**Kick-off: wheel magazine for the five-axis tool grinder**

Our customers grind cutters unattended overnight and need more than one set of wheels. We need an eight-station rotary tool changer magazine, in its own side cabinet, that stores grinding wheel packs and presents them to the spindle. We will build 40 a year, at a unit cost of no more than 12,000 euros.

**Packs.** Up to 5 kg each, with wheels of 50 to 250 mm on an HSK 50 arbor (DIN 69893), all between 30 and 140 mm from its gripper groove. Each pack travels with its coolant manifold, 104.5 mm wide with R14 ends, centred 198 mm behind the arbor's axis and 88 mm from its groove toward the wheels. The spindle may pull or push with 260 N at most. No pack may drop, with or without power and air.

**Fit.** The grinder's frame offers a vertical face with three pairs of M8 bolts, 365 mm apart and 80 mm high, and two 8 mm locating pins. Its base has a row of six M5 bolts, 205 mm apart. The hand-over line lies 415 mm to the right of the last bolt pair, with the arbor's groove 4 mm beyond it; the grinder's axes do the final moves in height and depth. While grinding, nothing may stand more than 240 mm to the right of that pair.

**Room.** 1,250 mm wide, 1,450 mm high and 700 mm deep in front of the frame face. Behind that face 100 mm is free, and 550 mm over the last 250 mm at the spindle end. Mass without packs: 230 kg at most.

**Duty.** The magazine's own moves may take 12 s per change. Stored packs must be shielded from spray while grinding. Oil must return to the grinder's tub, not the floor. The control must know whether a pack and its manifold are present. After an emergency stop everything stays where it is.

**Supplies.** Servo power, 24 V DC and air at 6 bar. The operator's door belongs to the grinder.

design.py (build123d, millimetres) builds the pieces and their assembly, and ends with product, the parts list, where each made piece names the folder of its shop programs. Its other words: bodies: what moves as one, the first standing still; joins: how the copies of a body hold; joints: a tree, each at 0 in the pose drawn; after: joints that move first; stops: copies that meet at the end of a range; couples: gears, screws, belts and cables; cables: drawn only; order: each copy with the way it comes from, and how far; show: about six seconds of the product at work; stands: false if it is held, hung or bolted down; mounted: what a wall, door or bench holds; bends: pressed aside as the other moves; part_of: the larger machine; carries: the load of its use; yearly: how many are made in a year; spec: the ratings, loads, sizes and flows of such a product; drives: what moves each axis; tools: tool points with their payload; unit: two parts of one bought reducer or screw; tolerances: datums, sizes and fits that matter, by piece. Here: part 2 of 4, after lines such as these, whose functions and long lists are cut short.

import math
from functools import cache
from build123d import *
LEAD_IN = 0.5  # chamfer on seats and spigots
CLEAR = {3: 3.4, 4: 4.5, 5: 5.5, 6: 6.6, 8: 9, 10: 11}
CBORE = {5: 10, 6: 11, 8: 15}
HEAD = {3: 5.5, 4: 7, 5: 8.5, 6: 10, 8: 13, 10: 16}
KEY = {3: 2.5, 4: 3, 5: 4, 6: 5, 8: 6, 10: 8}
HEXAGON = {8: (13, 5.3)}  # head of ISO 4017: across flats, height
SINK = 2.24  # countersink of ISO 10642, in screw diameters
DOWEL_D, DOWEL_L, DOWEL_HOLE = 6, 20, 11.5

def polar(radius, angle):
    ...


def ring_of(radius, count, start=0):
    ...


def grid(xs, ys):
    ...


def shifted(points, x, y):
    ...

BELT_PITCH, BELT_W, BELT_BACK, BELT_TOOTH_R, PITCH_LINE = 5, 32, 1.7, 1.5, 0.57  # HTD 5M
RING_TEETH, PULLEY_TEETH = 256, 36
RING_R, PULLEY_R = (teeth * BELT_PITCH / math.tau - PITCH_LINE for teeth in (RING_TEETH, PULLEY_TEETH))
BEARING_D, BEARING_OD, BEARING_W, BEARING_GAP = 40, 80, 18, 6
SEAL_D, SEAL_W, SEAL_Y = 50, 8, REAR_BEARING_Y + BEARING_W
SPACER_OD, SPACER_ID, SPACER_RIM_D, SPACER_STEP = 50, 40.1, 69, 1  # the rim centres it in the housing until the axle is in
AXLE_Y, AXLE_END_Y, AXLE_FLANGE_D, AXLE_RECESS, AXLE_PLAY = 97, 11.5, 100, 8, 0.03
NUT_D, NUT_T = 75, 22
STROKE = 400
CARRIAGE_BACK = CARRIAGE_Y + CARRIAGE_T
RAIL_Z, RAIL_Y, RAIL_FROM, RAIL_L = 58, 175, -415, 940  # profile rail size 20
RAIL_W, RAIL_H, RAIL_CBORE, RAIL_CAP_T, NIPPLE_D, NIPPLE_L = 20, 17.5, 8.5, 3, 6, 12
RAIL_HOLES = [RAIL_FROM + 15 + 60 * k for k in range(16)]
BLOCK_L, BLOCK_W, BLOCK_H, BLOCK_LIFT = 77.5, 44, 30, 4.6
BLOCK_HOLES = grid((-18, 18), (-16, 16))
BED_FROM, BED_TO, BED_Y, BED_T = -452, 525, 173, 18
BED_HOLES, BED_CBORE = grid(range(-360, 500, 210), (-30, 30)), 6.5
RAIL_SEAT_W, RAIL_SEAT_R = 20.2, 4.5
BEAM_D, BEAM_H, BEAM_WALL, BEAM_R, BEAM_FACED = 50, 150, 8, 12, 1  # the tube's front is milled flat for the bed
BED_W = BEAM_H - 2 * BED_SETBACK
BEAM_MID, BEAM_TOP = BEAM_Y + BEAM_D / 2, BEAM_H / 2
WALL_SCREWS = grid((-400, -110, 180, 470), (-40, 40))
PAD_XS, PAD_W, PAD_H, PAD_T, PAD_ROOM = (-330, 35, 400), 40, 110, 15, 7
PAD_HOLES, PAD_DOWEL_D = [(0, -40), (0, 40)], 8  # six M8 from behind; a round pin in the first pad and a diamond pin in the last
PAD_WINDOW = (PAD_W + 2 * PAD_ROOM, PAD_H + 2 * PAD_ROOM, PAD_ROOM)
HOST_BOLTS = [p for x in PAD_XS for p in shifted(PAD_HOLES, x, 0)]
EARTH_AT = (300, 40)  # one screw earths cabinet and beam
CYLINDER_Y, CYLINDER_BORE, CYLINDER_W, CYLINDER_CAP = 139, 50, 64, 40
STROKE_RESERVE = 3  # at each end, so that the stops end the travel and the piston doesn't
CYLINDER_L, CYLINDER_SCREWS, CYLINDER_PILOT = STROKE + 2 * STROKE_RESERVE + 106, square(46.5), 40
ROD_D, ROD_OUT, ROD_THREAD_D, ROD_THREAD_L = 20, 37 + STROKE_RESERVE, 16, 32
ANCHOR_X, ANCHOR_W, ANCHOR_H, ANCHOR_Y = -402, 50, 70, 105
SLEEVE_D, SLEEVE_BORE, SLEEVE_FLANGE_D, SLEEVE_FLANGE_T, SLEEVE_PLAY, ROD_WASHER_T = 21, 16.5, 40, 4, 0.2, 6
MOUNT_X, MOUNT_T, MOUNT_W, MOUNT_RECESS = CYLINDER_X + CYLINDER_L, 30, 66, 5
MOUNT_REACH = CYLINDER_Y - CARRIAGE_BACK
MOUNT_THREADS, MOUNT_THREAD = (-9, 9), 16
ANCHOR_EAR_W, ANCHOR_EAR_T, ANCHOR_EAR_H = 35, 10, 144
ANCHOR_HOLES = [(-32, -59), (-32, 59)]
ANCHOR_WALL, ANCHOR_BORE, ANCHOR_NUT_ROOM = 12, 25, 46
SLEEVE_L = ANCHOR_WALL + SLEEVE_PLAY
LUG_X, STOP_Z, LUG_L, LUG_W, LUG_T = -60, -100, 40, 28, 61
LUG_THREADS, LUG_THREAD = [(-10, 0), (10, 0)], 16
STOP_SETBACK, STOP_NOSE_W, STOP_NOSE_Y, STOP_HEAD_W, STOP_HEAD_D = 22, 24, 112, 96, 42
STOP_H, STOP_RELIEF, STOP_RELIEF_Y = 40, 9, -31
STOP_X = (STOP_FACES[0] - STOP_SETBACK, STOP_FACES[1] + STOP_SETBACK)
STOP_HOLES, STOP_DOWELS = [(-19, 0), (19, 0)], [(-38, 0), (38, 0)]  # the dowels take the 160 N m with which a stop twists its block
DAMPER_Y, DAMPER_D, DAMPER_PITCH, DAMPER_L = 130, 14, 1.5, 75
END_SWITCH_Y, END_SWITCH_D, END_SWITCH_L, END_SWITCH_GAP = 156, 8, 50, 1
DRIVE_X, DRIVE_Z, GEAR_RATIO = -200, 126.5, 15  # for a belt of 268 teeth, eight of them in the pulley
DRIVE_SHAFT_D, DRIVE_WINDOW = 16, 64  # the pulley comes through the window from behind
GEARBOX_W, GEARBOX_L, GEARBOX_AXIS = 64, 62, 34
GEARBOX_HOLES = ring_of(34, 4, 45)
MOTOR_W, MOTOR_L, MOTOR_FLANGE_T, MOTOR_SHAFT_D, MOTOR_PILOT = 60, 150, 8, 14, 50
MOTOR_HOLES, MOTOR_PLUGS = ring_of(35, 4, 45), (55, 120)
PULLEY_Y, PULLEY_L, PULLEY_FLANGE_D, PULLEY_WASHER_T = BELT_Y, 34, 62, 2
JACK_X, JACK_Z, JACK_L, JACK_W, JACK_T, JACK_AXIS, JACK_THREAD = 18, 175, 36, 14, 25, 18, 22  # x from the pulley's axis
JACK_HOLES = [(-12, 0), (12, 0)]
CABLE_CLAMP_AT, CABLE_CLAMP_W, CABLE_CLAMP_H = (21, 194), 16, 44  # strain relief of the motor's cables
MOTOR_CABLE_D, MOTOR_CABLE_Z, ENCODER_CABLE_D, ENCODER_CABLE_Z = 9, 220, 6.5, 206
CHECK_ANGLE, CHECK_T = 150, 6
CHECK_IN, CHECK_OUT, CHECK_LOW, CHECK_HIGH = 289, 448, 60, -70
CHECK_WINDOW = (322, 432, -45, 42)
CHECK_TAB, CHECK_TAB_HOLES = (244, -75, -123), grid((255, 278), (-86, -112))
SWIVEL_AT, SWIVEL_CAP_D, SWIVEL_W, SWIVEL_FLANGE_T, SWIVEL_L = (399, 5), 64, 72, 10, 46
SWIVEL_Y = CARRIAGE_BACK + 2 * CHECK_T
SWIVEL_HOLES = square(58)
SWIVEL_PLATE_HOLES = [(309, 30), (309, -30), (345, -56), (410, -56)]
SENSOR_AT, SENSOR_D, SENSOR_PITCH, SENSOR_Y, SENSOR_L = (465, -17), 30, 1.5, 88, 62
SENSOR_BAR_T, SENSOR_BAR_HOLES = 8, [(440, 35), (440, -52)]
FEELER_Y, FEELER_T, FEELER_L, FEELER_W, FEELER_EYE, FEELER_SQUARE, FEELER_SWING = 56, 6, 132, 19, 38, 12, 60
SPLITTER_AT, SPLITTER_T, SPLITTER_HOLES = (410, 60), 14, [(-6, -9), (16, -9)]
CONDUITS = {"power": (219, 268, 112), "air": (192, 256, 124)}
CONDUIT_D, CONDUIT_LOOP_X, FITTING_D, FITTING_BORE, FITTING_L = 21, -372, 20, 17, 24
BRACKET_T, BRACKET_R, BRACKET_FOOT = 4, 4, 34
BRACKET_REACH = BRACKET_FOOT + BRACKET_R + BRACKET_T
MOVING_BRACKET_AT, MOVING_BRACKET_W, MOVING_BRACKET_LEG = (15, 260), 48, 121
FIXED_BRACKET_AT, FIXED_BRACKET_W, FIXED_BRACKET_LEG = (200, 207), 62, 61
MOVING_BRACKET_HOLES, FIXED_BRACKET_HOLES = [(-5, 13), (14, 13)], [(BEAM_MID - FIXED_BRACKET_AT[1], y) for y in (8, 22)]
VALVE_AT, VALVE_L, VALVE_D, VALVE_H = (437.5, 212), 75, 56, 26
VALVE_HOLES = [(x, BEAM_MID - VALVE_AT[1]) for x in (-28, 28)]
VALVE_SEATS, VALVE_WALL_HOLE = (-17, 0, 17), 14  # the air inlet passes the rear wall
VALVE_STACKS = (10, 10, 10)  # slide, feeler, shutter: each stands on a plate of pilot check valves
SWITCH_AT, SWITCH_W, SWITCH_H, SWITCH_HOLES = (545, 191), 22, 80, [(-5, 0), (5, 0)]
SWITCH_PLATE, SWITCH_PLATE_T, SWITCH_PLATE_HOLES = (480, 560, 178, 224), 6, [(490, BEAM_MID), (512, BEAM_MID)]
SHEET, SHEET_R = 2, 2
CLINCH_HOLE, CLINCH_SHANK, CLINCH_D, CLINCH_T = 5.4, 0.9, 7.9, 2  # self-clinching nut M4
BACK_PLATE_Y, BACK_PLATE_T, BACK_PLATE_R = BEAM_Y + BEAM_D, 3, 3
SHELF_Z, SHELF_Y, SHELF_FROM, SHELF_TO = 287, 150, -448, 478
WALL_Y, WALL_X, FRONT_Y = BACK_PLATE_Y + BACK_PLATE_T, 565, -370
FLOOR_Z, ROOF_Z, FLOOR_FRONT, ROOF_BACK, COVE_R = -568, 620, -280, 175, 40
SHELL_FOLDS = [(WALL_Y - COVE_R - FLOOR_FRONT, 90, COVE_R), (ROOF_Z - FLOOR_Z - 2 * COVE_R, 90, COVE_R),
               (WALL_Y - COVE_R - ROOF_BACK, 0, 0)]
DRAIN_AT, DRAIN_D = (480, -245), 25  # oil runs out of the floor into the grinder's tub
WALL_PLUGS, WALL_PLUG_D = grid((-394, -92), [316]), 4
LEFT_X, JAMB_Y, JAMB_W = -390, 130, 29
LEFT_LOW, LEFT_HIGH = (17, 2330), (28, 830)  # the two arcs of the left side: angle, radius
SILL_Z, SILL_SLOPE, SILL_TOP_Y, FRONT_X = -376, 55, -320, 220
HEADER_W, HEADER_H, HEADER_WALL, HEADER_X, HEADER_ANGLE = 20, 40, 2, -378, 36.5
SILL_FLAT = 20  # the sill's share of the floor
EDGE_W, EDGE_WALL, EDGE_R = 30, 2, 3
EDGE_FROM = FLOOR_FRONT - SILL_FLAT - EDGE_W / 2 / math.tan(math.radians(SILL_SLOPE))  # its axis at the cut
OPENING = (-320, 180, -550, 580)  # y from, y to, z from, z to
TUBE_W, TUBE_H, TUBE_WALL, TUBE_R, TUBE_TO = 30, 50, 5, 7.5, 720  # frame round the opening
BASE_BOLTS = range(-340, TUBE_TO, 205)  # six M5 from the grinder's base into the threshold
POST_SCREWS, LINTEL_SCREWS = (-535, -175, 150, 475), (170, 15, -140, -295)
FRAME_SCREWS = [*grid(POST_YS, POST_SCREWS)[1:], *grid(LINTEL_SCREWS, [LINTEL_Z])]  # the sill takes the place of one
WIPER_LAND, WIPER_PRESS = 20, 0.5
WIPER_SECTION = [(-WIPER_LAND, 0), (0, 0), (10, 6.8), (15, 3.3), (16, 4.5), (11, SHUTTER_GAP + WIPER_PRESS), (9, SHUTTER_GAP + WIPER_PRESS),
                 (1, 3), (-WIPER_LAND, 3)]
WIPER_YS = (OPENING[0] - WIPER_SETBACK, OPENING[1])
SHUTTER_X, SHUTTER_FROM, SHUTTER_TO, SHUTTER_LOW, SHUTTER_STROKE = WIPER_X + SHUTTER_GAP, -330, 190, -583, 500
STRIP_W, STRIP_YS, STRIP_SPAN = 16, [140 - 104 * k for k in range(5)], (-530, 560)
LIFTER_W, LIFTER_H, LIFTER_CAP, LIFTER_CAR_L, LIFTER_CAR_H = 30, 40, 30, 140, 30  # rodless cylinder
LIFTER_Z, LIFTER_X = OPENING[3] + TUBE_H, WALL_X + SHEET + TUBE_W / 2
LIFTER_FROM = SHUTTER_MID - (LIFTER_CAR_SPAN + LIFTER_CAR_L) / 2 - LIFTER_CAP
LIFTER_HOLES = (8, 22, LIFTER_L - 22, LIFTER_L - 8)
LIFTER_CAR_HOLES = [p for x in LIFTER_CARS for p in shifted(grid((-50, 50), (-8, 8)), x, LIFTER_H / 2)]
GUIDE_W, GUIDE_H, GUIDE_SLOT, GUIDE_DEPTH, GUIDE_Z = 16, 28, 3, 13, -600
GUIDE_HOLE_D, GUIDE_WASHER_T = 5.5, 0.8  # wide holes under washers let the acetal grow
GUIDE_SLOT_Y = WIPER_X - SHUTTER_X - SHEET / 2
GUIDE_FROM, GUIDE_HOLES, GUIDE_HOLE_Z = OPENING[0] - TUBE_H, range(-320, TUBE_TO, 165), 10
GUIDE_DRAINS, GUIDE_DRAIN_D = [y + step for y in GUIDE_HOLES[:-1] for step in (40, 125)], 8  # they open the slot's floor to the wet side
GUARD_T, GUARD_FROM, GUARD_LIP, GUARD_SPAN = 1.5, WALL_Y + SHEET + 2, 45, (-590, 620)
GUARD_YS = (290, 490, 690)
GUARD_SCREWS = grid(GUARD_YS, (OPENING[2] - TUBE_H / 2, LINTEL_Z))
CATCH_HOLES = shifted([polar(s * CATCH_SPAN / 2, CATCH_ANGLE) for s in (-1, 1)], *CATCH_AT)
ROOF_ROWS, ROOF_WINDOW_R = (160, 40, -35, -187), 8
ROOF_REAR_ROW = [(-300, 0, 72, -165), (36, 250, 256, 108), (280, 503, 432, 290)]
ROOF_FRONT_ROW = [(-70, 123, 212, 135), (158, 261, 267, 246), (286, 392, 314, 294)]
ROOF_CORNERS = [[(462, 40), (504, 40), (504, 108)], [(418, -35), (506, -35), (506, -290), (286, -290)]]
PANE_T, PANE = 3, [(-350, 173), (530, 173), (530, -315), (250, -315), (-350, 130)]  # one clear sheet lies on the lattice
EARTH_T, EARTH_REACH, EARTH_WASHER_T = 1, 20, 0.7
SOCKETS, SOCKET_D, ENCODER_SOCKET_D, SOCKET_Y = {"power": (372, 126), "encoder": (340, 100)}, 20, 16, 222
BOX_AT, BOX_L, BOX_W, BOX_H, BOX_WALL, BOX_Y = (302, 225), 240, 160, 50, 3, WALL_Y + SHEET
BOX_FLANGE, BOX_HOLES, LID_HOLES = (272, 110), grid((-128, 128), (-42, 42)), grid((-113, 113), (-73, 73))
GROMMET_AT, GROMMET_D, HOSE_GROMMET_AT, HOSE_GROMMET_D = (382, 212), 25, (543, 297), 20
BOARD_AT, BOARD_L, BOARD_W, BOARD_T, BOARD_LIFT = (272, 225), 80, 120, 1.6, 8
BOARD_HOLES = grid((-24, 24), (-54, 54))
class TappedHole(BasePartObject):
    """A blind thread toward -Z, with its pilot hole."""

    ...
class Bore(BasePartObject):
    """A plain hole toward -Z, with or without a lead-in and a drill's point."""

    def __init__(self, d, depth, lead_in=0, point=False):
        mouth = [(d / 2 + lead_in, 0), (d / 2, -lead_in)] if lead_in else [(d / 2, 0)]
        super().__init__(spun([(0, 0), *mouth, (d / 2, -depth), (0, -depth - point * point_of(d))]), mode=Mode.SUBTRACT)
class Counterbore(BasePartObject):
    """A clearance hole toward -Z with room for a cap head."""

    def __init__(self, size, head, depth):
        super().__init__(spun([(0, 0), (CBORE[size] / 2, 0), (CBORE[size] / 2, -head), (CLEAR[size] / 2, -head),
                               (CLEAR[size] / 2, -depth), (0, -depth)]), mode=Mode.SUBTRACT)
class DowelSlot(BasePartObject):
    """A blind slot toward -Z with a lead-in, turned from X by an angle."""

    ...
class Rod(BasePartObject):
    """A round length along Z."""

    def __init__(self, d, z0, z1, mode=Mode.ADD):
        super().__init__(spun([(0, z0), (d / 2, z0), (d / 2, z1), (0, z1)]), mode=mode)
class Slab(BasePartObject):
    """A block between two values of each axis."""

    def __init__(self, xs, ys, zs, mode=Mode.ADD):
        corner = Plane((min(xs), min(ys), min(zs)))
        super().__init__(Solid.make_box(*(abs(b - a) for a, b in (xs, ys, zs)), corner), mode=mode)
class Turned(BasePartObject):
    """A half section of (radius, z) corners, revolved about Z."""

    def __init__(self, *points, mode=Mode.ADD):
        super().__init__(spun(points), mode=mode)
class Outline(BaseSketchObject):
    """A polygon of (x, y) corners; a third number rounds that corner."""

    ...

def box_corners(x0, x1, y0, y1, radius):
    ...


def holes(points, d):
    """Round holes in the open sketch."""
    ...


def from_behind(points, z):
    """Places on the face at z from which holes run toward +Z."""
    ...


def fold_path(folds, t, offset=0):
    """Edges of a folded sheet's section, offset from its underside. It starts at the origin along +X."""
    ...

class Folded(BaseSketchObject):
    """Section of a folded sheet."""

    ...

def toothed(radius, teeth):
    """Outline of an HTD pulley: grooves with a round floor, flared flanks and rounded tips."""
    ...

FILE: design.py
@cache
def make_cylinder_block():
    """Z along the cylinder; the face at -X lies on the carriage."""
    with BuildPart() as block:
        with BuildSketch():
            Outline((-MOUNT_REACH, -MOUNT_W / 2), (MOUNT_W / 2, -MOUNT_W / 2, 4), (MOUNT_W / 2, MOUNT_W / 2, 4), (-MOUNT_REACH, MOUNT_W / 2))
            holes(CYLINDER_SCREWS, CLEAR[8])
        extrude(amount=MOUNT_T)
        with from_behind([(0, 0)], 0):
            Bore(CYLINDER_PILOT, MOUNT_RECESS, LEAD_IN)
        with Locations(*[Location((-MOUNT_REACH, y, MOUNT_T / 2), (0, -90, 0)) for y in MOUNT_THREADS]):
            TappedHole(8, MOUNT_THREAD)
    return block.part


@cache
def make_rod_anchor():
    depth, ear = BED_Y - ANCHOR_Y, ANCHOR_EAR_W - ANCHOR_W
    with BuildPart() as anchor:
        with BuildSketch():
            Outline(*box_corners(-ANCHOR_W, 0, -ANCHOR_H / 2, ANCHOR_H / 2, 2))
        extrude(amount=-depth)
        with BuildSketch(Plane.XY.offset(-depth)):
            Outline((-ANCHOR_W, -ANCHOR_EAR_H / 2, 4), (ear, -ANCHOR_EAR_H / 2, 4), (ear, -ANCHOR_H / 2 - 9, 8), (0, -ANCHOR_H / 2 - 9, 2),
                    (0, ANCHOR_H / 2 + 9, 2), (ear, ANCHOR_H / 2 + 9, 8), (ear, ANCHOR_EAR_H / 2, 4), (-ANCHOR_W, ANCHOR_EAR_H / 2, 4))
            holes(ANCHOR_HOLES, CLEAR[10])
        extrude(amount=ANCHOR_EAR_T)
        with Locations(Location((-ANCHOR_W, 0, ANCHOR_Y - CYLINDER_Y), (0, -90, 0))):
            Bore(ANCHOR_BORE, ANCHOR_W)
            Bore(ANCHOR_NUT_ROOM, ANCHOR_W - ANCHOR_WALL)
    return anchor.part


@cache
def make_rod_sleeve():
    """Its flange lies on XY, on the anchor."""
    bore, body, rim = SLEEVE_BORE / 2, SLEEVE_D / 2, SLEEVE_FLANGE_D / 2
    with BuildPart() as sleeve:
        Turned((bore, -SLEEVE_FLANGE_T), (rim, -SLEEVE_FLANGE_T), (rim, 0), (body, 0), (body, SLEEVE_L), (bore, SLEEVE_L))
    return sleeve.part


@cache
def make_stop_lug():
    with BuildPart() as lug:
        with BuildSketch():
            Rectangle(LUG_L, LUG_W)
        extrude(amount=-LUG_T)
        with Locations(*LUG_THREADS):
            TappedHole(8, LUG_THREAD)
    return lug.part


@cache
def make_stop_block():
    """Its top lies under the middle of the beam; the nose points to -Y."""
    nose, head, deep, reach = STOP_NOSE_W / 2, STOP_HEAD_W / 2, STOP_HEAD_D / 2, STOP_NOSE_Y - BEAM_MID
    with BuildPart() as block:
        with BuildSketch():
            Outline((-nose, reach, 3), (nose, reach, 3), (nose, -deep, 9), (head, -deep, 3), (head, deep, 3), (-head, deep, 3),
                    (-head, -deep, 3), (-nose, -deep, 9))
            holes(STOP_HOLES, CLEAR[8])
        extrude(amount=-STOP_H)
        Slab((-head, head), (reach, STOP_RELIEF_Y), (0, -STOP_RELIEF), mode=Mode.SUBTRACT)
        with Locations(STOP_DOWELS[0]):
            Bore(DOWEL_D, DOWEL_HOLE + 1, LEAD_IN, point=True)
        with Locations(STOP_DOWELS[1]):
            DowelSlot(0)
        for y, d in ((DAMPER_Y, DAMPER_D), (END_SWITCH_Y, END_SWITCH_D)):
            with Locations(Location((nose, y - BEAM_MID, STOP_Z + BEAM_TOP), (0, 90, 0))):
                Bore(d, STOP_NOSE_W)
    return block.part


@cache
def make_jack_block():
    with BuildPart() as block:
        with BuildSketch():
            Rectangle(JACK_L, JACK_W)
            holes(JACK_HOLES, CLEAR[5])
        extrude(amount=-JACK_T)
        with Locations(Location((0, JACK_W / 2, -JACK_AXIS), (-90, 0, 0))):
            Bore(CLEAR[6], JACK_W)
    return block.part


@cache
def make_check_frame():
    inner, near, far = CHECK_TAB
    with BuildPart() as frame:
        with BuildSketch():
            Outline((CHECK_IN, CHECK_LOW, 3), (CHECK_OUT, CHECK_LOW, 3), (CHECK_OUT, CHECK_HIGH, 3), (CHECK_WINDOW[0], CHECK_HIGH, 10),
                    (CHECK_WINDOW[0] - 15, far, 6), (inner, far, 6), (inner, near, 6), (CHECK_IN, near, 6))
            Outline(*box_corners(*CHECK_WINDOW, 8), mode=Mode.SUBTRACT)
            holes(CHECK_TAB_HOLES, CLEAR[6])
            holes(SWIVEL_PLATE_HOLES + SENSOR_BAR_HOLES, 5)
            holes(shifted(SPLITTER_HOLES, *SPLITTER_AT), 4)
        extrude(amount=-CHECK_T)
    return frame.part


@cache
def make_swivel_plate():
    with BuildPart() as plate:
        with BuildSketch():
            Outline(*box_corners(CHECK_IN + 10, CHECK_WINDOW[1] + 4, CHECK_HIGH + 4, CHECK_WINDOW[3] + 1, 4))
            Outline((342, -36, 4), (358, -36, 4), (358, -12, 3), (380, -12), (380, 22), (358, 22, 3), (358, 32, 4), (342, 32, 4), mode=Mode.SUBTRACT)
            holes([SWIVEL_AT], SWIVEL_CAP_D + 0.4)
            holes(SWIVEL_PLATE_HOLES, CLEAR[5])
            holes(shifted(SWIVEL_HOLES, *SWIVEL_AT), 5)
        extrude(amount=-CHECK_T)
    return plate.part


@cache
def make_sensor_bar():
    x, y = SENSOR_AT
    with BuildPart() as bar:
        with BuildSketch():
            Outline((425, 43, 2), (CHECK_OUT, 43, 2), (CHECK_OUT, y + 30, 4), (x + 22, y + 20, 6), (x + 22, y - 24, 6),
                    (CHECK_OUT, y - 32, 4), (CHECK_OUT, CHECK_HIGH, 2), (425, CHECK_HIGH, 2))
            holes([SENSOR_AT], SENSOR_D)
            holes(SENSOR_BAR_HOLES, CLEAR[5])
        extrude(amount=-SENSOR_BAR_T)
    return bar.part


@cache
def make_feeler_lever():
    with BuildPart() as lever:
        with BuildSketch():
            Circle(FEELER_EYE / 2)
            Outline((-FEELER_W / 2, 0), (-FEELER_W / 2, -FEELER_L, 1), (FEELER_W / 2, -FEELER_L, 1), (FEELER_W / 2, 0))
            RectangleRounded(FEELER_SQUARE + 0.2, FEELER_SQUARE + 0.2, 1, mode=Mode.SUBTRACT)
        extrude(amount=-FEELER_T)
    return lever.part


MOVING_BRACKET_FOLDS = [(BRACKET_FOOT, 90, BRACKET_R), (MOVING_BRACKET_LEG, 0, 0)]
FIXED_BRACKET_FOLDS = [(BRACKET_FOOT, 90, BRACKET_R), (FIXED_BRACKET_LEG, 0, 0)]


def conduit_bracket(folds, width, screws, fittings):
    with BuildPart() as bracket:
        with BuildSketch(Plane.YZ):
            Folded(folds, BRACKET_T)
        extrude(amount=width / 2, both=True)
        with from_behind(screws, 0):
            Bore(CLEAR[6], BRACKET_T)
        with Locations(*[Location((x, BRACKET_REACH, z), (-90, 0, 0)) for x, z in fittings]):
            Bore(FITTING_D + 0.4, BRACKET_T)
    return bracket.part


@cache
def make_moving_bracket():
    return conduit_bracket(MOVING_BRACKET_FOLDS, MOVING_BRACKET_W, MOVING_BRACKET_HOLES,
                           [(MOVING_BRACKET_AT[1] - high, y - CARRIAGE_BACK) for y, high, _ in CONDUITS.values()])


@cache
def make_fixed_bracket():
    return conduit_bracket(FIXED_BRACKET_FOLDS, FIXED_BRACKET_W, FIXED_BRACKET_HOLES,
                           [(y - FIXED_BRACKET_AT[1], low - BEAM_TOP) for y, _, low in CONDUITS.values()])


# ================================================================ beam
BED_RAIL_THREADS = grid(RAIL_HOLES, (-RAIL_Z, RAIL_Z))
RAIL_SEATS = [box_corners(RAIL_FROM - RAIL_SEAT_R, BED_TO + 20, z - RAIL_SEAT_W / 2, z + RAIL_SEAT_W / 2, RAIL_SEAT_R) for z in (-RAIL_Z, RAIL_Z)]
BED_ANCHOR_THREADS = shifted(ANCHOR_HOLES, ANCHOR_X, 0)
FIXED_BRACKET_SCREWS = [(FIXED_BRACKET_AT[0] + BRACKET_REACH - v, FIXED_BRACKET_AT[1] + u) for u, v in FIXED_BRACKET_HOLES]
STOP_SCREWS = [p for x in STOP_X for p in shifted(STOP_HOLES, x, BEAM_MID)]
BEAM_DOWELS = [p for x in STOP_X for p in shifted(STOP_DOWELS, x, 0)]
# Tapped holes of the beam: size, point on its skin (y from its middle), way in
BEAM_THREADS = [*[(6, (x, BEAM_FACED - BEAM_D / 2, z), (0, 1, 0)) for x, z in BED_HOLES],
                *[(8, (x, BEAM_D / 2, z), (0, -1, 0)) for x, z in WALL_SCREWS],
                (6, (EARTH_AT[0], BEAM_D / 2, EARTH_AT[1]), (0, -1, 0)),
                *[(8, (x, 0, -BEAM_TOP), (0, 0, 1)) for x, _ in STOP_SCREWS],
                *[(6, (x, 0, BEAM_TOP), (0, 0, -1)) for x, _ in FIXED_BRACKET_SCREWS],
                *[(4, (VALVE_AT[0] + x, 0, BEAM_TOP), (0, 0, -1)) for x, _ in VALVE_HOLES],
                *[(5, (x, 0, BEAM_TOP), (0, 0, -1)) for x, _ in SWITCH_PLATE_HOLES]]


@cache
def make_rail_bed():
    with BuildPart() as bed:
        Slab((BED_FROM, BED_TO), (-BED_W / 2, BED_W / 2), (0, -BED_T))
        with BuildSketch():
            for seat in RAIL_SEATS:
                Outline(*seat)
        extrude(amount=BED_Y - RAIL_Y, mode=Mode.SUBTRACT)
        with Locations(*BED_RAIL_THREADS):
            Bore(5, BED_T)
        with Locations(*BED_ANCHOR_THREADS):
            Bore(10, BED_T)
        with Locations(*BED_HOLES):
            Counterbore(6, BED_CBORE, BED_T)
    return bed.part


def tube(w, h, wall, radius, x0, x1, threads=()):
    """A sawn length of rectangular tube along X, w along Y and h along Z."""
    with BuildPart() as length:
        with BuildSketch(Plane.YZ.offset(x0)):
            RectangleRounded(w, h, radius)
            RectangleRounded(w - 2 * wall, h - 2 * wall, radius - wall, mode=Mode.SUBTRACT)
        extrude(amount=x1 - x0)
        for size, point, way in threads:
            with Locations(Plane(point, z_dir=-Vector(way))):
                Bore(size, wall + 1)
    return length.part


@cache
def make_beam():
    blank = tube(BEAM_D, BEAM_H, BEAM_WALL, BEAM_R, BED_FROM, BED_TO, BEAM_THREADS)
    with BuildPart() as beam:
        add(blank)
        split(bisect_by=Plane((0, BEAM_FACED - BEAM_D / 2, 0), z_dir=(0, 1, 0)))
        with from_behind(BEAM_DOWELS, -BEAM_TOP):
            Bore(DOWEL_D, BEAM_WALL + 1)
        with Locations(*[Location((x, -BEAM_D / 2, z), (90, 0, 0)) for x, z in HOST_BOLTS]):
            Bore(CLEAR[8], BEAM_D)  # for the screws that hold it while it is faced, and the tips of the grinder's bolts
    return beam.part


@cache
def make_mounting_pad():
    """Its face on XY meets the grinder's frame."""
    with BuildPart() as pad:
        with BuildSketch():
            Rectangle(PAD_W, PAD_H)
            holes(PAD_HOLES, 8)
        extrude(amount=-PAD_T)
        Bore(PAD_DOWEL_D, PAD_T, LEAD_IN)
    return pad.part


@cache
def make_switch_plate():
    with BuildPart() as plate:
        with BuildSketch():
            Outline(*box_corners(*SWITCH_PLATE, 3))
            holes(SWITCH_PLATE_HOLES, CLEAR[5])
            holes(shifted(SWITCH_HOLES, *SWITCH_AT), CLEAR[4])
        extrude(amount=SWITCH_PLATE_T)
    return plate.part


BACK_PLATE_FOLDS = [(SHELF_Z - BACK_PLATE_R + BEAM_TOP, 90, BACK_PLATE_R), (BACK_PLATE_Y - BACK_PLATE_R - SHELF_Y, 0, 0)]


@cache
def make_back_plate():
    """The grey lining behind the slide, with the shelf over the conduits. Y counts from its lower edge."""
    with BuildPart() as plate:
        with BuildSketch(Plane.YZ.offset(SHELF_FROM)):
            Folded(BACK_PLATE_FOLDS, BACK_PLATE_T)
        extrude(amount=BED_TO - SHELF_FROM)
        with BuildSketch():
            with Locations((0, BEAM_TOP)):
                Outline((BED_TO + 20, BEAM_TOP), (280, BEAM_TOP, 6), (365, 250, 6), (SHELF_TO, 250, 3), (SHELF_TO, SHELF_Z + 20),
                        (BED_TO + 20, SHELF_Z + 20))
            with Locations(*shifted([*WALL_SCREWS, EARTH_AT], 0, BEAM_TOP)):
                Circle(CLEAR[10] / 2)
            with Locations(*grid(PAD_XS, [BEAM_TOP])):
                RectangleRounded(*PAD_WINDOW)
            with Locations(*shifted(BOX_HOLES, BOX_AT[0], BOX_AT[1] + BEAM_TOP)):
                Circle(CLINCH_D / 2 + 2)
        extrude(amount=BACK_PLATE_Y, mode=Mode.SUBTRACT)
    return plate.part


# ================================================================ cabinet
def left_folds():
    (low, low_r), (high, high_r) = LEFT_LOW, LEFT_HIGH
    folds = [(48, low, SHEET_R), (6, -low, low_r), (6, -high, high_r), (6, high, SHEET_R), (10, 0, 0)]
    short = ROOF_Z - FLOOR_Z + SHEET - (fold_path(folds, SHEET)[-1] @ 1).X
    return [*folds[:-1], (10 + short, 0, 0)]


LEFT_FOLDS = left_folds()
LEFT_PLACE = Location((LEFT_X, FLOOR_Z - SHEET), 90)  # the left wall's section among x and z
LEFT_TOP_X = LEFT_X - (fold_path(LEFT_FOLDS, SHEET)[-1] @ 1).Y


def right_of_wall(offset):
    """All that lies to the right of the left wall's inner face, or of a line offset outward from it."""
    edges = [LEFT_PLACE * e for e in fold_path(LEFT_FOLDS, SHEET, offset)]
    low, high = edges[0] @ 0, edges[-1] @ 1
    face = Face(Wire([*edges, *Wire.make_polygon([high, (high.X, high.Y + 20), (WALL_X + 20, high.Y + 20), (WALL_X + 20, low.Y - 20),
                                                  (low.X, low.Y - 20), low], close=False).edges()]))
    return face if face.normal_at().Z > 0 else -face


@cache
def make_shell():
    """Floor, rear wall and the first strip of the roof. The origin lies under the floor's front edge."""
    inside = right_of_wall(0)
    wall = Plane((0, WALL_Y - FLOOR_FRONT, SHEET - FLOOR_Z), x_dir=(1, 0, 0), z_dir=(0, -1, 0))
    with BuildPart() as shell:
        with BuildSketch(Plane.YZ.offset(-WALL_X)):
            Folded(SHELL_FOLDS, SHEET)
        extrude(amount=2 * WALL_X)
        with BuildSketch(wall.offset(-20)):
            add(inside)
            holes(WALL_SCREWS, CLEAR[8])
            with Locations(*grid(PAD_XS, [0])):
                RectangleRounded(*PAD_WINDOW, mode=Mode.SUBTRACT)
            holes(WALL_PLUGS, WALL_PLUG_D)
            holes([EARTH_AT], CLEAR[6] + 1)
            holes([(VALVE_AT[0], BEAM_TOP + VALVE_H / 2)], VALVE_WALL_HOLE)
            holes([HOSE_GROMMET_AT], HOSE_GROMMET_D)
            holes([SOCKETS["power"]], SOCKET_D + 0.4)
            holes([SOCKETS["encoder"]], ENCODER_SOCKET_D + 0.4)
            holes([GROMMET_AT], GROMMET_D)
            holes(shifted(BOX_HOLES, *BOX_AT), CLINCH_HOLE)
        extrude(amount=WALL_Y - FLOOR_FRONT + 40, mode=Mode.INTERSECT)
        with Locations((DRAIN_AT[0], DRAIN_AT[1] - FLOOR_FRONT, SHEET)):
            Bore(DRAIN_D, SHEET)
    return shell.part


@cache
def make_left_wall():
    with BuildPart() as wall:
        with BuildSketch(Plane.YZ):
            Folded(LEFT_FOLDS, SHEET)
        extrude(amount=WALL_Y - JAMB_Y)
    return wall.part


@cache
def make_jamb():
    arcs = [LEFT_PLACE * e for e in fold_path(LEFT_FOLDS, SHEET, SHEET - JAMB_W)[3:6:2]]
    whole = right_of_wall(SHEET)
    with BuildPart() as jamb:
        with BuildSketch():
            add(whole)
            Outline((-WALL_X, FLOOR_Z), (0, FLOOR_Z), (0, ROOF_Z), (-WALL_X, ROOF_Z), mode=Mode.INTERSECT)
            with BuildSketch(mode=Mode.SUBTRACT):
                with BuildLine():
                    add(arcs)
                    Line(arcs[0] @ 1, arcs[1] @ 0)
                    foot, top = arcs[0] @ 0 - (arcs[0] % 0) * 100, arcs[1] @ 1 + (arcs[1] % 1) * 100
                    Polyline(arcs[1] @ 1, top, (WALL_X, top.Y), (WALL_X, foot.Y), foot, arcs[0] @ 0)
                make_face()
            holes(CATCH_HOLES, CLINCH_HOLE)
        extrude(amount=-SHEET)
    return jamb.part


HEADER_SLOPE = math.tan(math.radians(HEADER_ANGLE))
HEADER_OUTER_X = HEADER_X - HEADER_W / math.sin(math.radians(HEADER_ANGLE))
HEADER_MID_X = (HEADER_X + HEADER_OUTER_X) / 2
HEADER_L = (FRONT_X - HEADER_MID_X) / math.cos(math.radians(HEADER_ANGLE))


@cache
def make_roof():
    left = LEFT_TOP_X - SHEET
    rows = [(ROOF_ROWS[:2], ROOF_REAR_ROW), (ROOF_ROWS[2:], ROOF_FRONT_ROW)]
    windows = [list(zip(xs, (rear, rear, front, front))) for (rear, front), row in rows for xs in row] + ROOF_CORNERS
    with BuildPart() as roof:
        with BuildSketch():
            Outline((left, ROOF_BACK), (left, JAMB_Y - (left - HEADER_OUTER_X) * HEADER_SLOPE),
                    (FRONT_X, JAMB_Y - (FRONT_X - HEADER_OUTER_X) * HEADER_SLOPE), (FRONT_X, FRONT_Y), (WALL_X, FRONT_Y), (WALL_X, ROOF_BACK))
            for window in windows:
                Outline(*[(x, y, ROOF_WINDOW_R) for x, y in window], mode=Mode.SUBTRACT)
        extrude(amount=SHEET)
    return roof.part


@cache
def make_roof_pane():
    with BuildPart() as pane:
        with BuildSketch():
            Outline(*[(x, y, ROOF_WINDOW_R) for x, y in PANE])
        extrude(amount=PANE_T)
    return pane.part


def sill_folds():
    folds = [(SILL_FLAT, SILL_SLOPE, SHEET_R), (50, 90 - SILL_SLOPE, SHEET_R), (50, 90, SHEET_R), (SILL_TOP_Y - FRONT_Y - SHEET - SHEET_R, 0, 0)]
    slope = 50 + (FLOOR_FRONT - FRONT_Y - (fold_path(folds, SHEET)[4] @ 0).X) / math.cos(math.radians(SILL_SLOPE))
    folds[1] = (slope, *folds[1][1:])
    folds[2] = (50 + SILL_Z - FLOOR_Z + SHEET - (fold_path(folds, SHEET)[-1] @ 1).Y, *folds[2][1:])
    return folds


SILL_FOLDS = sill_folds()
FRONT_FOLDS = [(WALL_X - FRONT_X - SHEET - SHEET_R, 90, SHEET_R), (SILL_TOP_Y - FRONT_Y - SHEET - SHEET_R, 0, 0)]


@cache
def make_sill():
    with BuildPart() as sill:
        with BuildSketch(Plane.YZ):
            Folded(SILL_FOLDS, SHEET)
        extrude(amount=WALL_X - LEFT_X)
    return sill.part


@cache
def make_front_wall():
    with BuildPart() as wall:
        with BuildSketch(Plane.YZ):
            Folded(FRONT_FOLDS, SHEET)
        extrude(amount=ROOF_Z - SILL_Z)
    return wall.part


@cache
def make_right_wall():
    """X is the cabinet's y, Y its z."""
    low, high, rear, cove = FLOOR_Z - SHEET, ROOF_Z + SHEET, WALL_Y + SHEET, COVE_R + SHEET
    with BuildPart() as wall:
        with BuildSketch():
            Outline((FRONT_Y, low, 3), (rear, low, cove), (rear, high, cove), (FRONT_Y, high, 3))
            Outline(*box_corners(*OPENING, 3), mode=Mode.SUBTRACT)
            holes(FRAME_SCREWS, CLEAR[6])
        extrude(amount=SHEET)
    return wall.part


@cache
def make_header():
    blank = tube(HEADER_W, HEADER_H, HEADER_WALL, EDGE_R, -HEADER_H, HEADER_L + HEADER_H)
    with BuildPart() as header:
        add(blank)
        split(bisect_by=Plane((0, 0, 0), z_dir=(*polar(1, HEADER_ANGLE - 90), 0)))
        split(bisect_by=Plane((HEADER_L, 0, 0), z_dir=(*polar(1, HEADER_ANGLE + 180), 0)))
    return header.part


@cache
def make_floor_edge():
    """The floor's rim from the jamb to the sill. Its front end is cut to the sill's slope, with a root gap for the weld."""
    blank = tube(EDGE_W, EDGE_W, EDGE_WALL, EDGE_R, EDGE_FROM - EDGE_W, JAMB_Y)
    with BuildPart() as edge:
        add(blank)
        split(bisect_by=Plane((EDGE_FROM, 0, 0)).rotated((0, SILL_SLOPE, 0)))
    return edge.part


POST_THREADS = [(5, (z, -TUBE_W / 2, 0), (0, 1, 0)) for z in POST_SCREWS]

LINTEL_THREADS = [*[(5, (LIFTER_FROM + y, 0, TUBE_H / 2), (0, 0, -1)) for y in LIFTER_HOLES],
                  *[(5, (y, TUBE_W / 2, 0), (0, -1, 0)) for y in LINTEL_SCREWS + GUARD_YS]]
THRESHOLD_THREADS = [*[(4, (y, -TUBE_W / 2, GUIDE_HOLE_Z - TUBE_H / 2), (0, 1, 0)) for y in GUIDE_HOLES],
                     *[(5, (y, 0, -TUBE_H / 2), (0, 0, 1)) for y in BASE_BOLTS],
                     *[(5, (y, TUBE_W / 2, 0), (0, -1, 0)) for y in GUARD_YS]]


@cache
def make_post():
    return tube(TUBE_W, TUBE_H, TUBE_WALL, TUBE_R, *OPENING[2:], POST_THREADS)


@cache
def make_lintel():
    return tube(TUBE_W, TUBE_H, TUBE_WALL, TUBE_R, GUIDE_FROM, TUBE_TO, LINTEL_THREADS)


@cache
def make_threshold():
    return tube(TUBE_W, TUBE_H, TUBE_WALL, TUBE_R, GUIDE_FROM, TUBE_TO, THRESHOLD_THREADS)


def wiper(length):
    """A length of the lip's section along X, mitred at both ends."""
    with BuildPart() as lip:
        with BuildSketch(Plane.YZ):
            Outline(*WIPER_SECTION)
        extrude(amount=length / 2 + 2 * WIPER_LAND, both=True)
        for side in (-1, 1):
            split(bisect_by=Plane((side * length / 2, 0, 0), z_dir=(-side, -1, 0)))
    return lip.part


@cache
def make_wiper():
    return wiper(OPENING[3] - OPENING[2])


@cache
def make_cross_wiper():
    return wiper(WIPER_YS[1] - WIPER_YS[0])


GUARD_FOLDS = [(TUBE_TO + 2 - GUARD_FROM, 90, SHEET_R), (GUARD_LIP, 0, 0)]


@cache
def make_shutter_guard():
    """X points down; Y counts from its front edge."""
    with BuildPart() as guard:
        with BuildSketch(Plane.YZ.offset(-GUARD_SPAN[1])):
            Folded(GUARD_FOLDS, GUARD_T)
        extrude(amount=GUARD_SPAN[1] - GUARD_SPAN[0])
        with from_behind([(-z, y - GUARD_FROM) for y, z in GUARD_SCREWS], 0):
            Bore(CLEAR[6], GUARD_T)
    return guard.part


SHUTTER_SCREWS = shifted(LIFTER_CAR_HOLES, LIFTER_FROM, LIFTER_Z)


@cache
def make_shutter():
    with BuildPart() as shutter:
        with BuildSketch():
            Outline(*box_corners(SHUTTER_FROM, SHUTTER_TO, SHUTTER_LOW, LIFTER_Z + LIFTER_H, 10))
            holes(SHUTTER_SCREWS, CLEAR[5])
        extrude(amount=SHEET)
    return shutter.part


@cache
def make_shutter_strip():
    with BuildPart() as strip:
        with BuildSketch():
            Outline(*box_corners(-STRIP_W / 2, STRIP_W / 2, *STRIP_SPAN, 3))
        extrude(amount=SHEET)
    return strip.part


@cache
def make_shutter_guide():
    """X along the cabinet's y; its face at Y = 0 lies on the threshold."""
    with BuildPart() as guide:
        Slab((GUIDE_FROM, TUBE_TO), (0, -GUIDE_W), (0, GUIDE_H))
        Slab((GUIDE_FROM, TUBE_TO), (GUIDE_SLOT_Y - GUIDE_SLOT / 2, GUIDE_SLOT_Y + GUIDE_SLOT / 2), (GUIDE_H - GUIDE_DEPTH, GUIDE_H), mode=Mode.SUBTRACT)
        with Locations(*[Location((y, 0, GUIDE_HOLE_Z), (-90, 0, 0)) for y in GUIDE_HOLES]):
            Bore(GUIDE_HOLE_D, GUIDE_W)
        with Locations(*[Location((y, -GUIDE_W, GUIDE_H - GUIDE_DEPTH), (90, 0, 0)) for y in GUIDE_DRAINS]):
            Bore(GUIDE_DRAIN_D, GUIDE_W + GUIDE_SLOT_Y + GUIDE_SLOT / 2)
    return guide.part


@cache
def make_interface_board():
    with BuildPart() as board:
        with BuildSketch():
            Rectangle(BOARD_L, BOARD_W)
            holes(BOARD_HOLES, 3.2)
        extrude(amount=BOARD_T)
    return board.part


# ================================================================ bought parts
# Units are drawn by their outsides; balls, gear teeth, windings and seals inside them are left out
def hexagon(across_flats, z0, z1, mode=Mode.ADD):
    corners = ring_of(across_flats / math.sqrt(3), 6)
    add(Solid.extrude(Face(Wire.make_polygon([(x, y, z0) for x, y in corners])), (0, 0, z1 - z0)), mode=mode)


@cache
def make_screw(standard, size, length):
    r, tip = size / 2, [(0, -length), (size / 2 - size / 10, -length), (size / 2, size / 10 - length)]
    with BuildPart() as screw:
        if standard == "ISO4762":
            head = HEAD[size] / 2
            Turned(*tip, (r, 0), (head, 0), (head, 0.9 * size), (head - size / 10, size), (0, size))
            hexagon(KEY[size], 0.45 * size, size, Mode.SUBTRACT)
        elif standard == "ISO7380":
            head, high = (0.95 if size < 6 else 0.875) * size, 0.55 * size
            Turned(*tip, (r, 0), (head, 0), (head, 0.15 * high), (0.78 * head, 0.65 * high), (0.48 * head, high), (0, high))
            hexagon(0.62 * size, 0.3 * high, high, Mode.SUBTRACT)
        elif standard == "ISO10642":
            Turned(*tip, (r, r - SINK * r), (SINK * r, 0), (0, 0))
            hexagon(0.62 * size, -0.4 * size, 0, Mode.SUBTRACT)
        else:
            Turned(*tip, (r, 0), (0, 0))
            hexagon(HEXAGON[size][0], 0, HEXAGON[size][1])
    return screw.part


@cache
def make_dowel():
    r = DOWEL_D / 2
    with BuildPart() as dowel:
        Turned((0, 0), (r - 0.6, 0), (r, 0.6), (r, DOWEL_L - 0.6), (r - 0.6, DOWEL_L), (0, DOWEL_L))
    return dowel.part


@cache
def make_washer(bore, outside, t):
    with BuildPart() as washer:
        Turned((bore / 2, 0), (outside / 2, 0), (outside / 2, t), (bore / 2, t))
    return washer.part


@cache
def make_nut(size, across_flats, t):
    with BuildPart() as nut:
        hexagon(across_flats, 0, t)
        Rod(size, 0, t, mode=Mode.SUBTRACT)
    return nut.part


@cache
def make_clinch_nut():
    with BuildPart() as nut:
        Rod(CLINCH_D, 0, CLINCH_T)
        Rod(CLINCH_HOLE, -CLINCH_SHANK, 0)
        Rod(4, -CLINCH_SHANK, CLINCH_T, mode=Mode.SUBTRACT)
    return nut.part


@cache
def make_earth_terminal():
    """A ring terminal whose barrel points to +Y."""
    with BuildPart() as terminal:
        with BuildSketch():
            Circle(6)
            Outline(*box_corners(-3, 3, 0, EARTH_REACH, 0.5))
            holes([(0, 0)], 6.4)
        extrude(amount=EARTH_T)
        with Locations(Location((0, EARTH_REACH, 3), (90, 0, 0))):
            Rod(5.6, 0, 9)
    return terminal.part


@cache
def make_bearing_ring(outer):
    r = (BEARING_D + BEARING_OD) / 4 + (0.05 if outer else -0.05)
    rim, face = (BEARING_OD / 2, r + 3) if outer else (BEARING_D / 2, r - 3)
    edge = rim - 1 if outer else rim + 1
    with BuildPart() as ring:
        Turned((edge, 0), (face, 0), (face, -0.5), (r, -0.5), (r, -5), (r + 3, -7), (r + 3, 7 - BEARING_W), (r, 5 - BEARING_W),
               (r, 0.5 - BEARING_W), (face, 0.5 - BEARING_W), (face, -BEARING_W), (edge, -BEARING_W), (rim, 1 - BEARING_W), (rim, -1))
    return ring.part


@cache
def make_shaft_seal():
    lip, rim = (SEAL_D - AXLE_PLAY) / 2, BEARING_OD / 2
    with BuildPart() as seal:
        Turned((rim, 0), (rim, -SEAL_W), (lip + 1, -SEAL_W), (lip, -3), (lip, -2.5), (lip + 2, -1.5), (lip + 3, -6), (rim - 3, -6), (rim - 3, 0))
    return seal.part


@cache
def make_lock_nut():
    r, bore = NUT_D / 2, BEARING_D / 2
    with BuildPart() as nut:
        Turned((bore, 0), (r - 1, 0), (r, -1), (r, 1 - NUT_T), (SPACER_OD / 2 + 1, 1 - NUT_T), (SPACER_OD / 2 + 1, -NUT_T), (bore, -NUT_T))
        with PolarLocations(r - 7, 6, 20):
            Bore(8, 4.5)
            Rod(HEAD[4], -4.5, -0.5)
            hexagon(KEY[4], -3, 0, Mode.SUBTRACT)
        with PolarLocations(r, 4, 5):
            Slab((-2.5, 2.5), (-2.5, 2.5), (0, -8), mode=Mode.SUBTRACT)
    return nut.part


@cache
def make_belt():
    reach, toward = math.hypot(DRIVE_X, DRIVE_Z), math.degrees(math.atan2(DRIVE_Z, DRIVE_X))
    lean = math.degrees(math.acos((RING_R - PULLEY_R) / reach))
    pulley = Vector(DRIVE_X, DRIVE_Z)

    def band(extra):
        big = [Vector(*polar(RING_R + extra, toward + a)) for a in (lean, 180, -lean)]
        small = [pulley + polar(PULLEY_R + extra, toward + a) for a in (-lean, 0, lean)]
        return Wire([Edge.make_three_point_arc(*big), Edge.make_line(big[2], small[0]), Edge.make_three_point_arc(*small),
                     Edge.make_line(small[2], big[0])])

    with BuildPart() as belt:
        with BuildSketch():
            add(Face(band(BELT_BACK), [band(0)]))
            for side in (-1, 1):  # the teeth of the two free runs
                start = pulley + polar(PULLEY_R + BELT_BACK - BELT_TOOTH_R - 0.85, toward + side * lean)
                with Locations(*[start + polar(BELT_PITCH * k, toward + side * (lean + 90)) for k in range(3, 24)]):
                    Circle(BELT_TOOTH_R)
        extrude(amount=-BELT_W)
    return belt.part


KEY_W, KEY_L, KEY_SUNK, KEY_FROM, KEY_TIGHT = 5, 20, 3, 4, 0.02  # DIN 6885 A in a P9 keyway


@cache
def make_pulley():
    with BuildPart() as pulley:
        extrude(toothed(PULLEY_R, PULLEY_TEETH), amount=PULLEY_L, dir=(0, 0, -1))
        Rod(PULLEY_FLANGE_D, 1 - PULLEY_L, -PULLEY_L)
        Bore(DRIVE_SHAFT_D, PULLEY_L)
        Slab((0, DRIVE_SHAFT_D / 2 + 2.3), (-KEY_W / 2, KEY_W / 2), (0, -PULLEY_L), mode=Mode.SUBTRACT)
    return pulley.part


@cache
def make_drive_key():
    with BuildPart() as key:
        with BuildSketch(Plane.YZ.offset(DRIVE_SHAFT_D / 2 - KEY_SUNK)):
            with Locations((0, -KEY_FROM - KEY_L / 2)):
                SlotOverall(KEY_L, KEY_W, rotation=90)
        extrude(amount=KEY_W)
    return key.part


GEARBOX_INPUT = Location((GEARBOX_L, 0, -GEARBOX_AXIS), (0, 90, 0))
CLAMP_D, CLAMP_AT, CLAMP_SLIT, CLAMP_HEAD = 38, (11.5, -11), 1.5, 5  # the slit hub that grips the motor's shaft
SHAFT_OUT = CARRIAGE_BACK - PULLEY_Y - 0.5


@cache
def make_gearbox():
    half = GEARBOX_W / 2
    with BuildPart() as case:
        with BuildSketch(Plane.XY.offset(-2)):
            Outline(*box_corners(-half, GEARBOX_L, -half, half, 4))
        extrude(amount=-GEARBOX_W)
        with BuildSketch():
            RectangleRounded(GEARBOX_W, GEARBOX_W, 4)
        extrude(amount=-10)
        Bore(20.06, 55)
        with Locations((0, 0, -15)):
            Bore(26, 5)
        with Locations(*GEARBOX_HOLES):
            Bore(5, 12)
        with Locations(Location((JACK_X, half, -JACK_AXIS), (-90, 0, 0))):
            Bore(6, JACK_THREAD)
        with Locations(GEARBOX_INPUT):
            Bore(MOTOR_PILOT, 4)
            Bore(CLAMP_D + 2, 18)
            Bore(24.06, GEARBOX_L - 10.5)
            with Locations(*MOTOR_HOLES):
                Bore(5, 12)
            with Locations(Location((CLAMP_AT[0], half, CLAMP_AT[1]), (-90, 0, 0))):
                Bore(9, half)
    return case.part


@cache
def make_gearbox_output():
    with BuildPart() as shaft:
        Rod(20, -54.9, CARRIAGE_BACK - PULLEY_Y - PULLEY_L)
        Rod(25.9, -19.95, -15.05)
        Rod(DRIVE_SHAFT_D, 0, SHAFT_OUT)
        with BuildSketch(Plane.YZ.offset(DRIVE_SHAFT_D / 2 - KEY_SUNK)):
            with Locations((0, CARRIAGE_BACK - PULLEY_Y - KEY_FROM - KEY_L / 2)):
                SlotOverall(KEY_L, KEY_W - KEY_TIGHT, rotation=90)
        extrude(amount=KEY_W, mode=Mode.SUBTRACT)
        with Locations((0, 0, SHAFT_OUT)):
            Bore(5, 13)
    return shaft.part


@cache
def make_gearbox_input():
    with BuildPart() as hub:
        Rod(24, -5, 10.6 - GEARBOX_L)
        Rod(CLAMP_D, -5, -17)
        Bore(MOTOR_SHAFT_D, 32)
        Slab((0, CLAMP_D), (-CLAMP_SLIT / 2, CLAMP_SLIT / 2), (0, -28), mode=Mode.SUBTRACT)
        with Locations(Location((CLAMP_AT[0], CLAMP_D / 2, CLAMP_AT[1]), (-90, 0, 0))):
            Bore(7.5, CLAMP_D / 2 - CLAMP_HEAD)
            Bore(CLEAR[4], CLAMP_D / 2)
            Bore(4, CLAMP_D)
    return hub.part


@cache
def make_servo_motor():
    """Its shaft points to +Z, its two plugs to +X."""
    half = MOTOR_W / 2
    with BuildPart() as motor:
        with BuildSketch():
            RectangleRounded(MOTOR_W, MOTOR_W, 4)
            holes(MOTOR_HOLES, CLEAR[5])
        extrude(amount=-MOTOR_FLANGE_T)
        with BuildSketch():
            Rectangle(MOTOR_W, MOTOR_W)
            Rectangle(MOTOR_W - 1, MOTOR_W - 1, rotation=45, mode=Mode.INTERSECT)
        extrude(amount=-MOTOR_L)
        Rod(MOTOR_PILOT, 0, 3)
        with Locations((0, 0, 3)):
            Bore(MOTOR_SHAFT_D + 0.06, MOTOR_L - 10)
        with Locations((0, 0, -15)):
            Bore(30.6, 60)
        with Locations(*[Location((half, 0, -z), (0, 90, 0)) for z in MOTOR_PLUGS]):
            Slab((-11, 11), (-11, 11), (0, 4))
            Rod(18, 0, 24)
    return motor.part


@cache
def make_servo_rotor():
    with BuildPart() as rotor:
        Rod(MOTOR_SHAFT_D, 14 - MOTOR_L, 30)
        Rod(30, -15.1, -74.9)
    return rotor.part


def rail_section(play):
    half = [(RAIL_W / 2, 0), (RAIL_W / 2, 6), (RAIL_W / 2 - 2.5, 8.5), (RAIL_W / 2 - 2.5, 11), (RAIL_W / 2, 13.5), (RAIL_W / 2, RAIL_H - 1.5),
            (RAIL_W / 2 - 1.5, RAIL_H)]
    half = [(y + play, z + play * (z > 15)) for y, z in half]
    return [*half, *[(-y, z) for y, z in reversed(half)]]


@cache
def make_rail():
    with BuildPart() as rail:
        with BuildSketch(Plane.YZ.offset(RAIL_FROM)):
            Outline(*rail_section(0))
        extrude(amount=RAIL_L)
        with Locations(*[(x, 0, RAIL_H) for x in RAIL_HOLES]):
            Counterbore(5, RAIL_CBORE, RAIL_H)
    return rail.part


@cache
def make_rail_block():
    with BuildPart() as block:
        Slab((-25, 25), (-BLOCK_W / 2, BLOCK_W / 2), (BLOCK_LIFT, BLOCK_H))
        Slab((-BLOCK_L / 2, BLOCK_L / 2), (1 - BLOCK_W / 2, BLOCK_W / 2 - 1), (BLOCK_LIFT, BLOCK_H - 1))
        with BuildSketch(Plane.YZ):
            Outline(*rail_section(0.03))
        extrude(amount=BLOCK_L, both=True, mode=Mode.SUBTRACT)
        with Locations(*[(x, y, BLOCK_H) for x, y in BLOCK_HOLES]):
            Bore(5, 7.5)
        with Locations(Location((BLOCK_L / 2, 0, BLOCK_H - NIPPLE_D), (0, 90, 0))):  # the grease nipple
            Rod(NIPPLE_D, 0, NIPPLE_L)
    return block.part


@cache
def make_rail_cap():
    with BuildPart() as cap:
        Rod(CBORE[5], 0, -RAIL_CAP_T)
    return cap.part


@cache
def make_wall_plug():
    r = WALL_PLUG_D / 2
    with BuildPart() as plug:
        Turned((0, 1.2), (r + 0.5, 1.2), (r + 1.5, 0), (r, 0), (r, -SHEET), (r + 0.3, -SHEET), (r - 0.5, -SHEET - 2), (0, -SHEET - 2))
    return plug.part


PORT_OUT, PORT_L = 43, 16


@cache
def make_slide_cylinder():
    """Z from the rod's end to the rear cap; the front port looks to -X, the rear cap is turned so that its port looks to +Y."""
    with BuildPart() as barrel:
        with BuildSketch():
            RectangleRounded(CYLINDER_W - 2, CYLINDER_W - 2, 9)
        extrude(amount=CYLINDER_L)
        with BuildSketch(Plane.XY, Plane.XY.offset(CYLINDER_L - CYLINDER_CAP)):
            RectangleRounded(CYLINDER_W, CYLINDER_W, 5)
        extrude(amount=CYLINDER_CAP)
        Rod(CYLINDER_PILOT - 0.1, -20, CYLINDER_L + 4)
        with Locations(Location((0, 0, CYLINDER_CAP / 2), (0, -90, 0)), Location((0, 0, CYLINDER_L - CYLINDER_CAP / 2), (-90, 0, 0))):
            Rod(14, 0, PORT_OUT + 7)
        with Locations(Location((-PORT_OUT, 0, CYLINDER_CAP / 2), (180, 0, 0))):
            Rod(12, 0, PORT_L)
        Rod(CYLINDER_BORE, CYLINDER_CAP, CYLINDER_L - CYLINDER_CAP, mode=Mode.SUBTRACT)
        Rod(ROD_D + 0.06, -20, CYLINDER_CAP, mode=Mode.SUBTRACT)
        with Locations(*[(x, y, CYLINDER_L) for x, y in CYLINDER_SCREWS]):
            Bore(8, 17)
    return barrel.part


@cache
def make_slide_rod():
    piston = CYLINDER_CAP + STROKE + STROKE_RESERVE
    with BuildPart() as rod:
        Rod(ROD_THREAD_D, -ROD_OUT - ROD_THREAD_L, 0)
        Rod(ROD_D, -ROD_OUT, piston)
        Rod(CYLINDER_BORE - 0.06, piston, CYLINDER_L - CYLINDER_CAP - STROKE_RESERVE)
    return rod.part


@cache
def make_threaded_body(d, length):
    """A sensor or damper that is threaded all along; its working face lies on XY."""
    with BuildPart() as body:
        Turned((0, 0), (d / 2 - 1, 0), (d / 2, -1), (d / 2, -length), (0, -length))
    return body.part


@cache
def make_pack_sensor():
    with BuildPart() as sensor:
        Turned((0, 0), (4, 0), (4, -1), (SENSOR_D / 2 - 1, -1), (SENSOR_D / 2, -2), (SENSOR_D / 2, 6 - SENSOR_L), (5, 6 - SENSOR_L),
               (5, -SENSOR_L), (0, -SENSOR_L))
    return sensor.part


SWIVEL_OUT = SWIVEL_Y - FEELER_Y
SWIVEL_PORTS = [(-12, -16), (-12, 0), (10, 16)]  # two hoses, one lead


@cache
def make_swivel_actuator():
    with BuildPart() as case:
        with BuildSketch():
            RectangleRounded(SWIVEL_W, SWIVEL_W, 6)
            holes(SWIVEL_HOLES, CLEAR[5])
        extrude(amount=-SWIVEL_FLANGE_T)
        Turned((0, 11), (SWIVEL_CAP_D / 2 - 2, 11), (SWIVEL_CAP_D / 2, 9), (SWIVEL_CAP_D / 2, 6 - SWIVEL_L), (0, 6 - SWIVEL_L))
        with Locations(*SWIVEL_PORTS):
            Rod(9, 0, -SWIVEL_L)
        Rod(16.06, 11, 10 - SWIVEL_L, mode=Mode.SUBTRACT)
        Rod(50.1, -5, -28, mode=Mode.SUBTRACT)
    return case.part


@cache
def make_swivel_shaft():
    with BuildPart() as shaft:
        Rod(16, 10.1 - SWIVEL_L, 12)
        Rod(50, -5.05, -27.95)
        Rod(34, 12, 40)
        with BuildSketch(Plane.XY.offset(24)):
            Outline((0, -14), (-40, -14, 3), (-40, 14, 3), (0, 14))
        extrude(amount=12)
        Rod(26, 40, SWIVEL_OUT - FEELER_T)
        with BuildSketch(Plane.XY.offset(40)):
            RectangleRounded(FEELER_SQUARE, FEELER_SQUARE, 1.5)
        extrude(amount=SWIVEL_OUT - 40.5)
        with Locations((0, 0, SWIVEL_OUT - 0.5)):
            Bore(6, 16)
    return shaft.part


SPLITTER_PORTS = [(-15, 7), (-5, 7), (5, 7), (15, 7)]


@cache
def make_sensor_splitter():
    with BuildPart() as splitter:
        with BuildSketch():
            Outline(*box_corners(-22, 22, -15, 15, 2))
            holes(SPLITTER_HOLES, CLEAR[4])
        extrude(amount=-SPLITTER_T)
        with Locations(*SPLITTER_PORTS):
            Rod(8.5, 0, -SPLITTER_T - 10)
    return splitter.part


@cache
def make_cable_clamp():
    """It stands on XY about its screw; the cables run along X."""
    half, foot = CABLE_CLAMP_W / 2, CABLE_CLAMP_AT[1]
    with BuildPart() as clamp:
        with BuildSketch():
            Outline(*box_corners(-half, half, -half, MOTOR_CABLE_Z - foot + 10, 2))
            holes([(0, 0)], CLEAR[5])
        extrude(amount=CABLE_CLAMP_H)
        for d, z in ((MOTOR_CABLE_D, MOTOR_CABLE_Z), (ENCODER_CABLE_D, ENCODER_CABLE_Z)):
            with Locations(Location((half, z - foot, GEARBOX_AXIS), (0, 90, 0))):
                Bore(d, CABLE_CLAMP_W)
    return clamp.part


@cache
def make_conduit_fitting():
    with BuildPart() as fitting:
        hexagon(24, 0, 5)
        Rod(CONDUIT_D + 4, 5, FITTING_L)
        Rod(FITTING_D, 0, -11)
        Rod(FITTING_BORE, -11, FITTING_L, mode=Mode.SUBTRACT)
    return fitting.part


VALVE_SIDE_PORTS = [(-22, 7), (-10, 7), (-22, 19), (-10, 19)]  # y, z on the left end: two for the slide, two for the feeler
VALVE_TOP_PORTS = [(18, -14), (30, -14)]  # for the shutter
VALVE_PLUG, VALVE_GAUGE_PORT = (-8, -14), (-21, 17)


@cache
def make_valve_block():
    half, deep = VALVE_L / 2, VALVE_D / 2
    with BuildPart() as block:
        Slab((-half, half), (-deep, deep), (0, VALVE_H))
        for x, high in zip(VALVE_SEATS, VALVE_STACKS):
            Slab((x - 6, x + 6), (-4, 26), (VALVE_H, VALVE_H + high))
        with Locations(VALVE_PLUG):
            Rod(14, VALVE_H, VALVE_H + 14)
        with Locations(*[Location((-half, y, z), (0, -90, 0)) for y, z in VALVE_SIDE_PORTS],
                       Location((half, *VALVE_GAUGE_PORT), (0, 90, 0))):
            Rod(10, 0, 6)
        with Locations(*VALVE_TOP_PORTS):
            Rod(10, VALVE_H, VALVE_H + 6)
        with Locations(Location((0, deep, VALVE_H / 2), (-90, 0, 0))):
            Rod(12, 0, 18)
        with from_behind(VALVE_HOLES, 0):
            Bore(CLEAR[4], VALVE_H)
    return block.part


@cache
def make_pressure_switch():
    with BuildPart() as switch:
        with BuildSketch():
            RectangleRounded(SWITCH_W, SWITCH_W, 2)
        extrude(amount=SWITCH_H)
        with from_behind(SWITCH_HOLES, 0):
            Bore(4, 9)
    return switch.part


LIFTER_SIDE, LIFTER_AXIS, LIFTER_PORTS, LIFTER_SLOT = 10, 5, (11, 29), 2
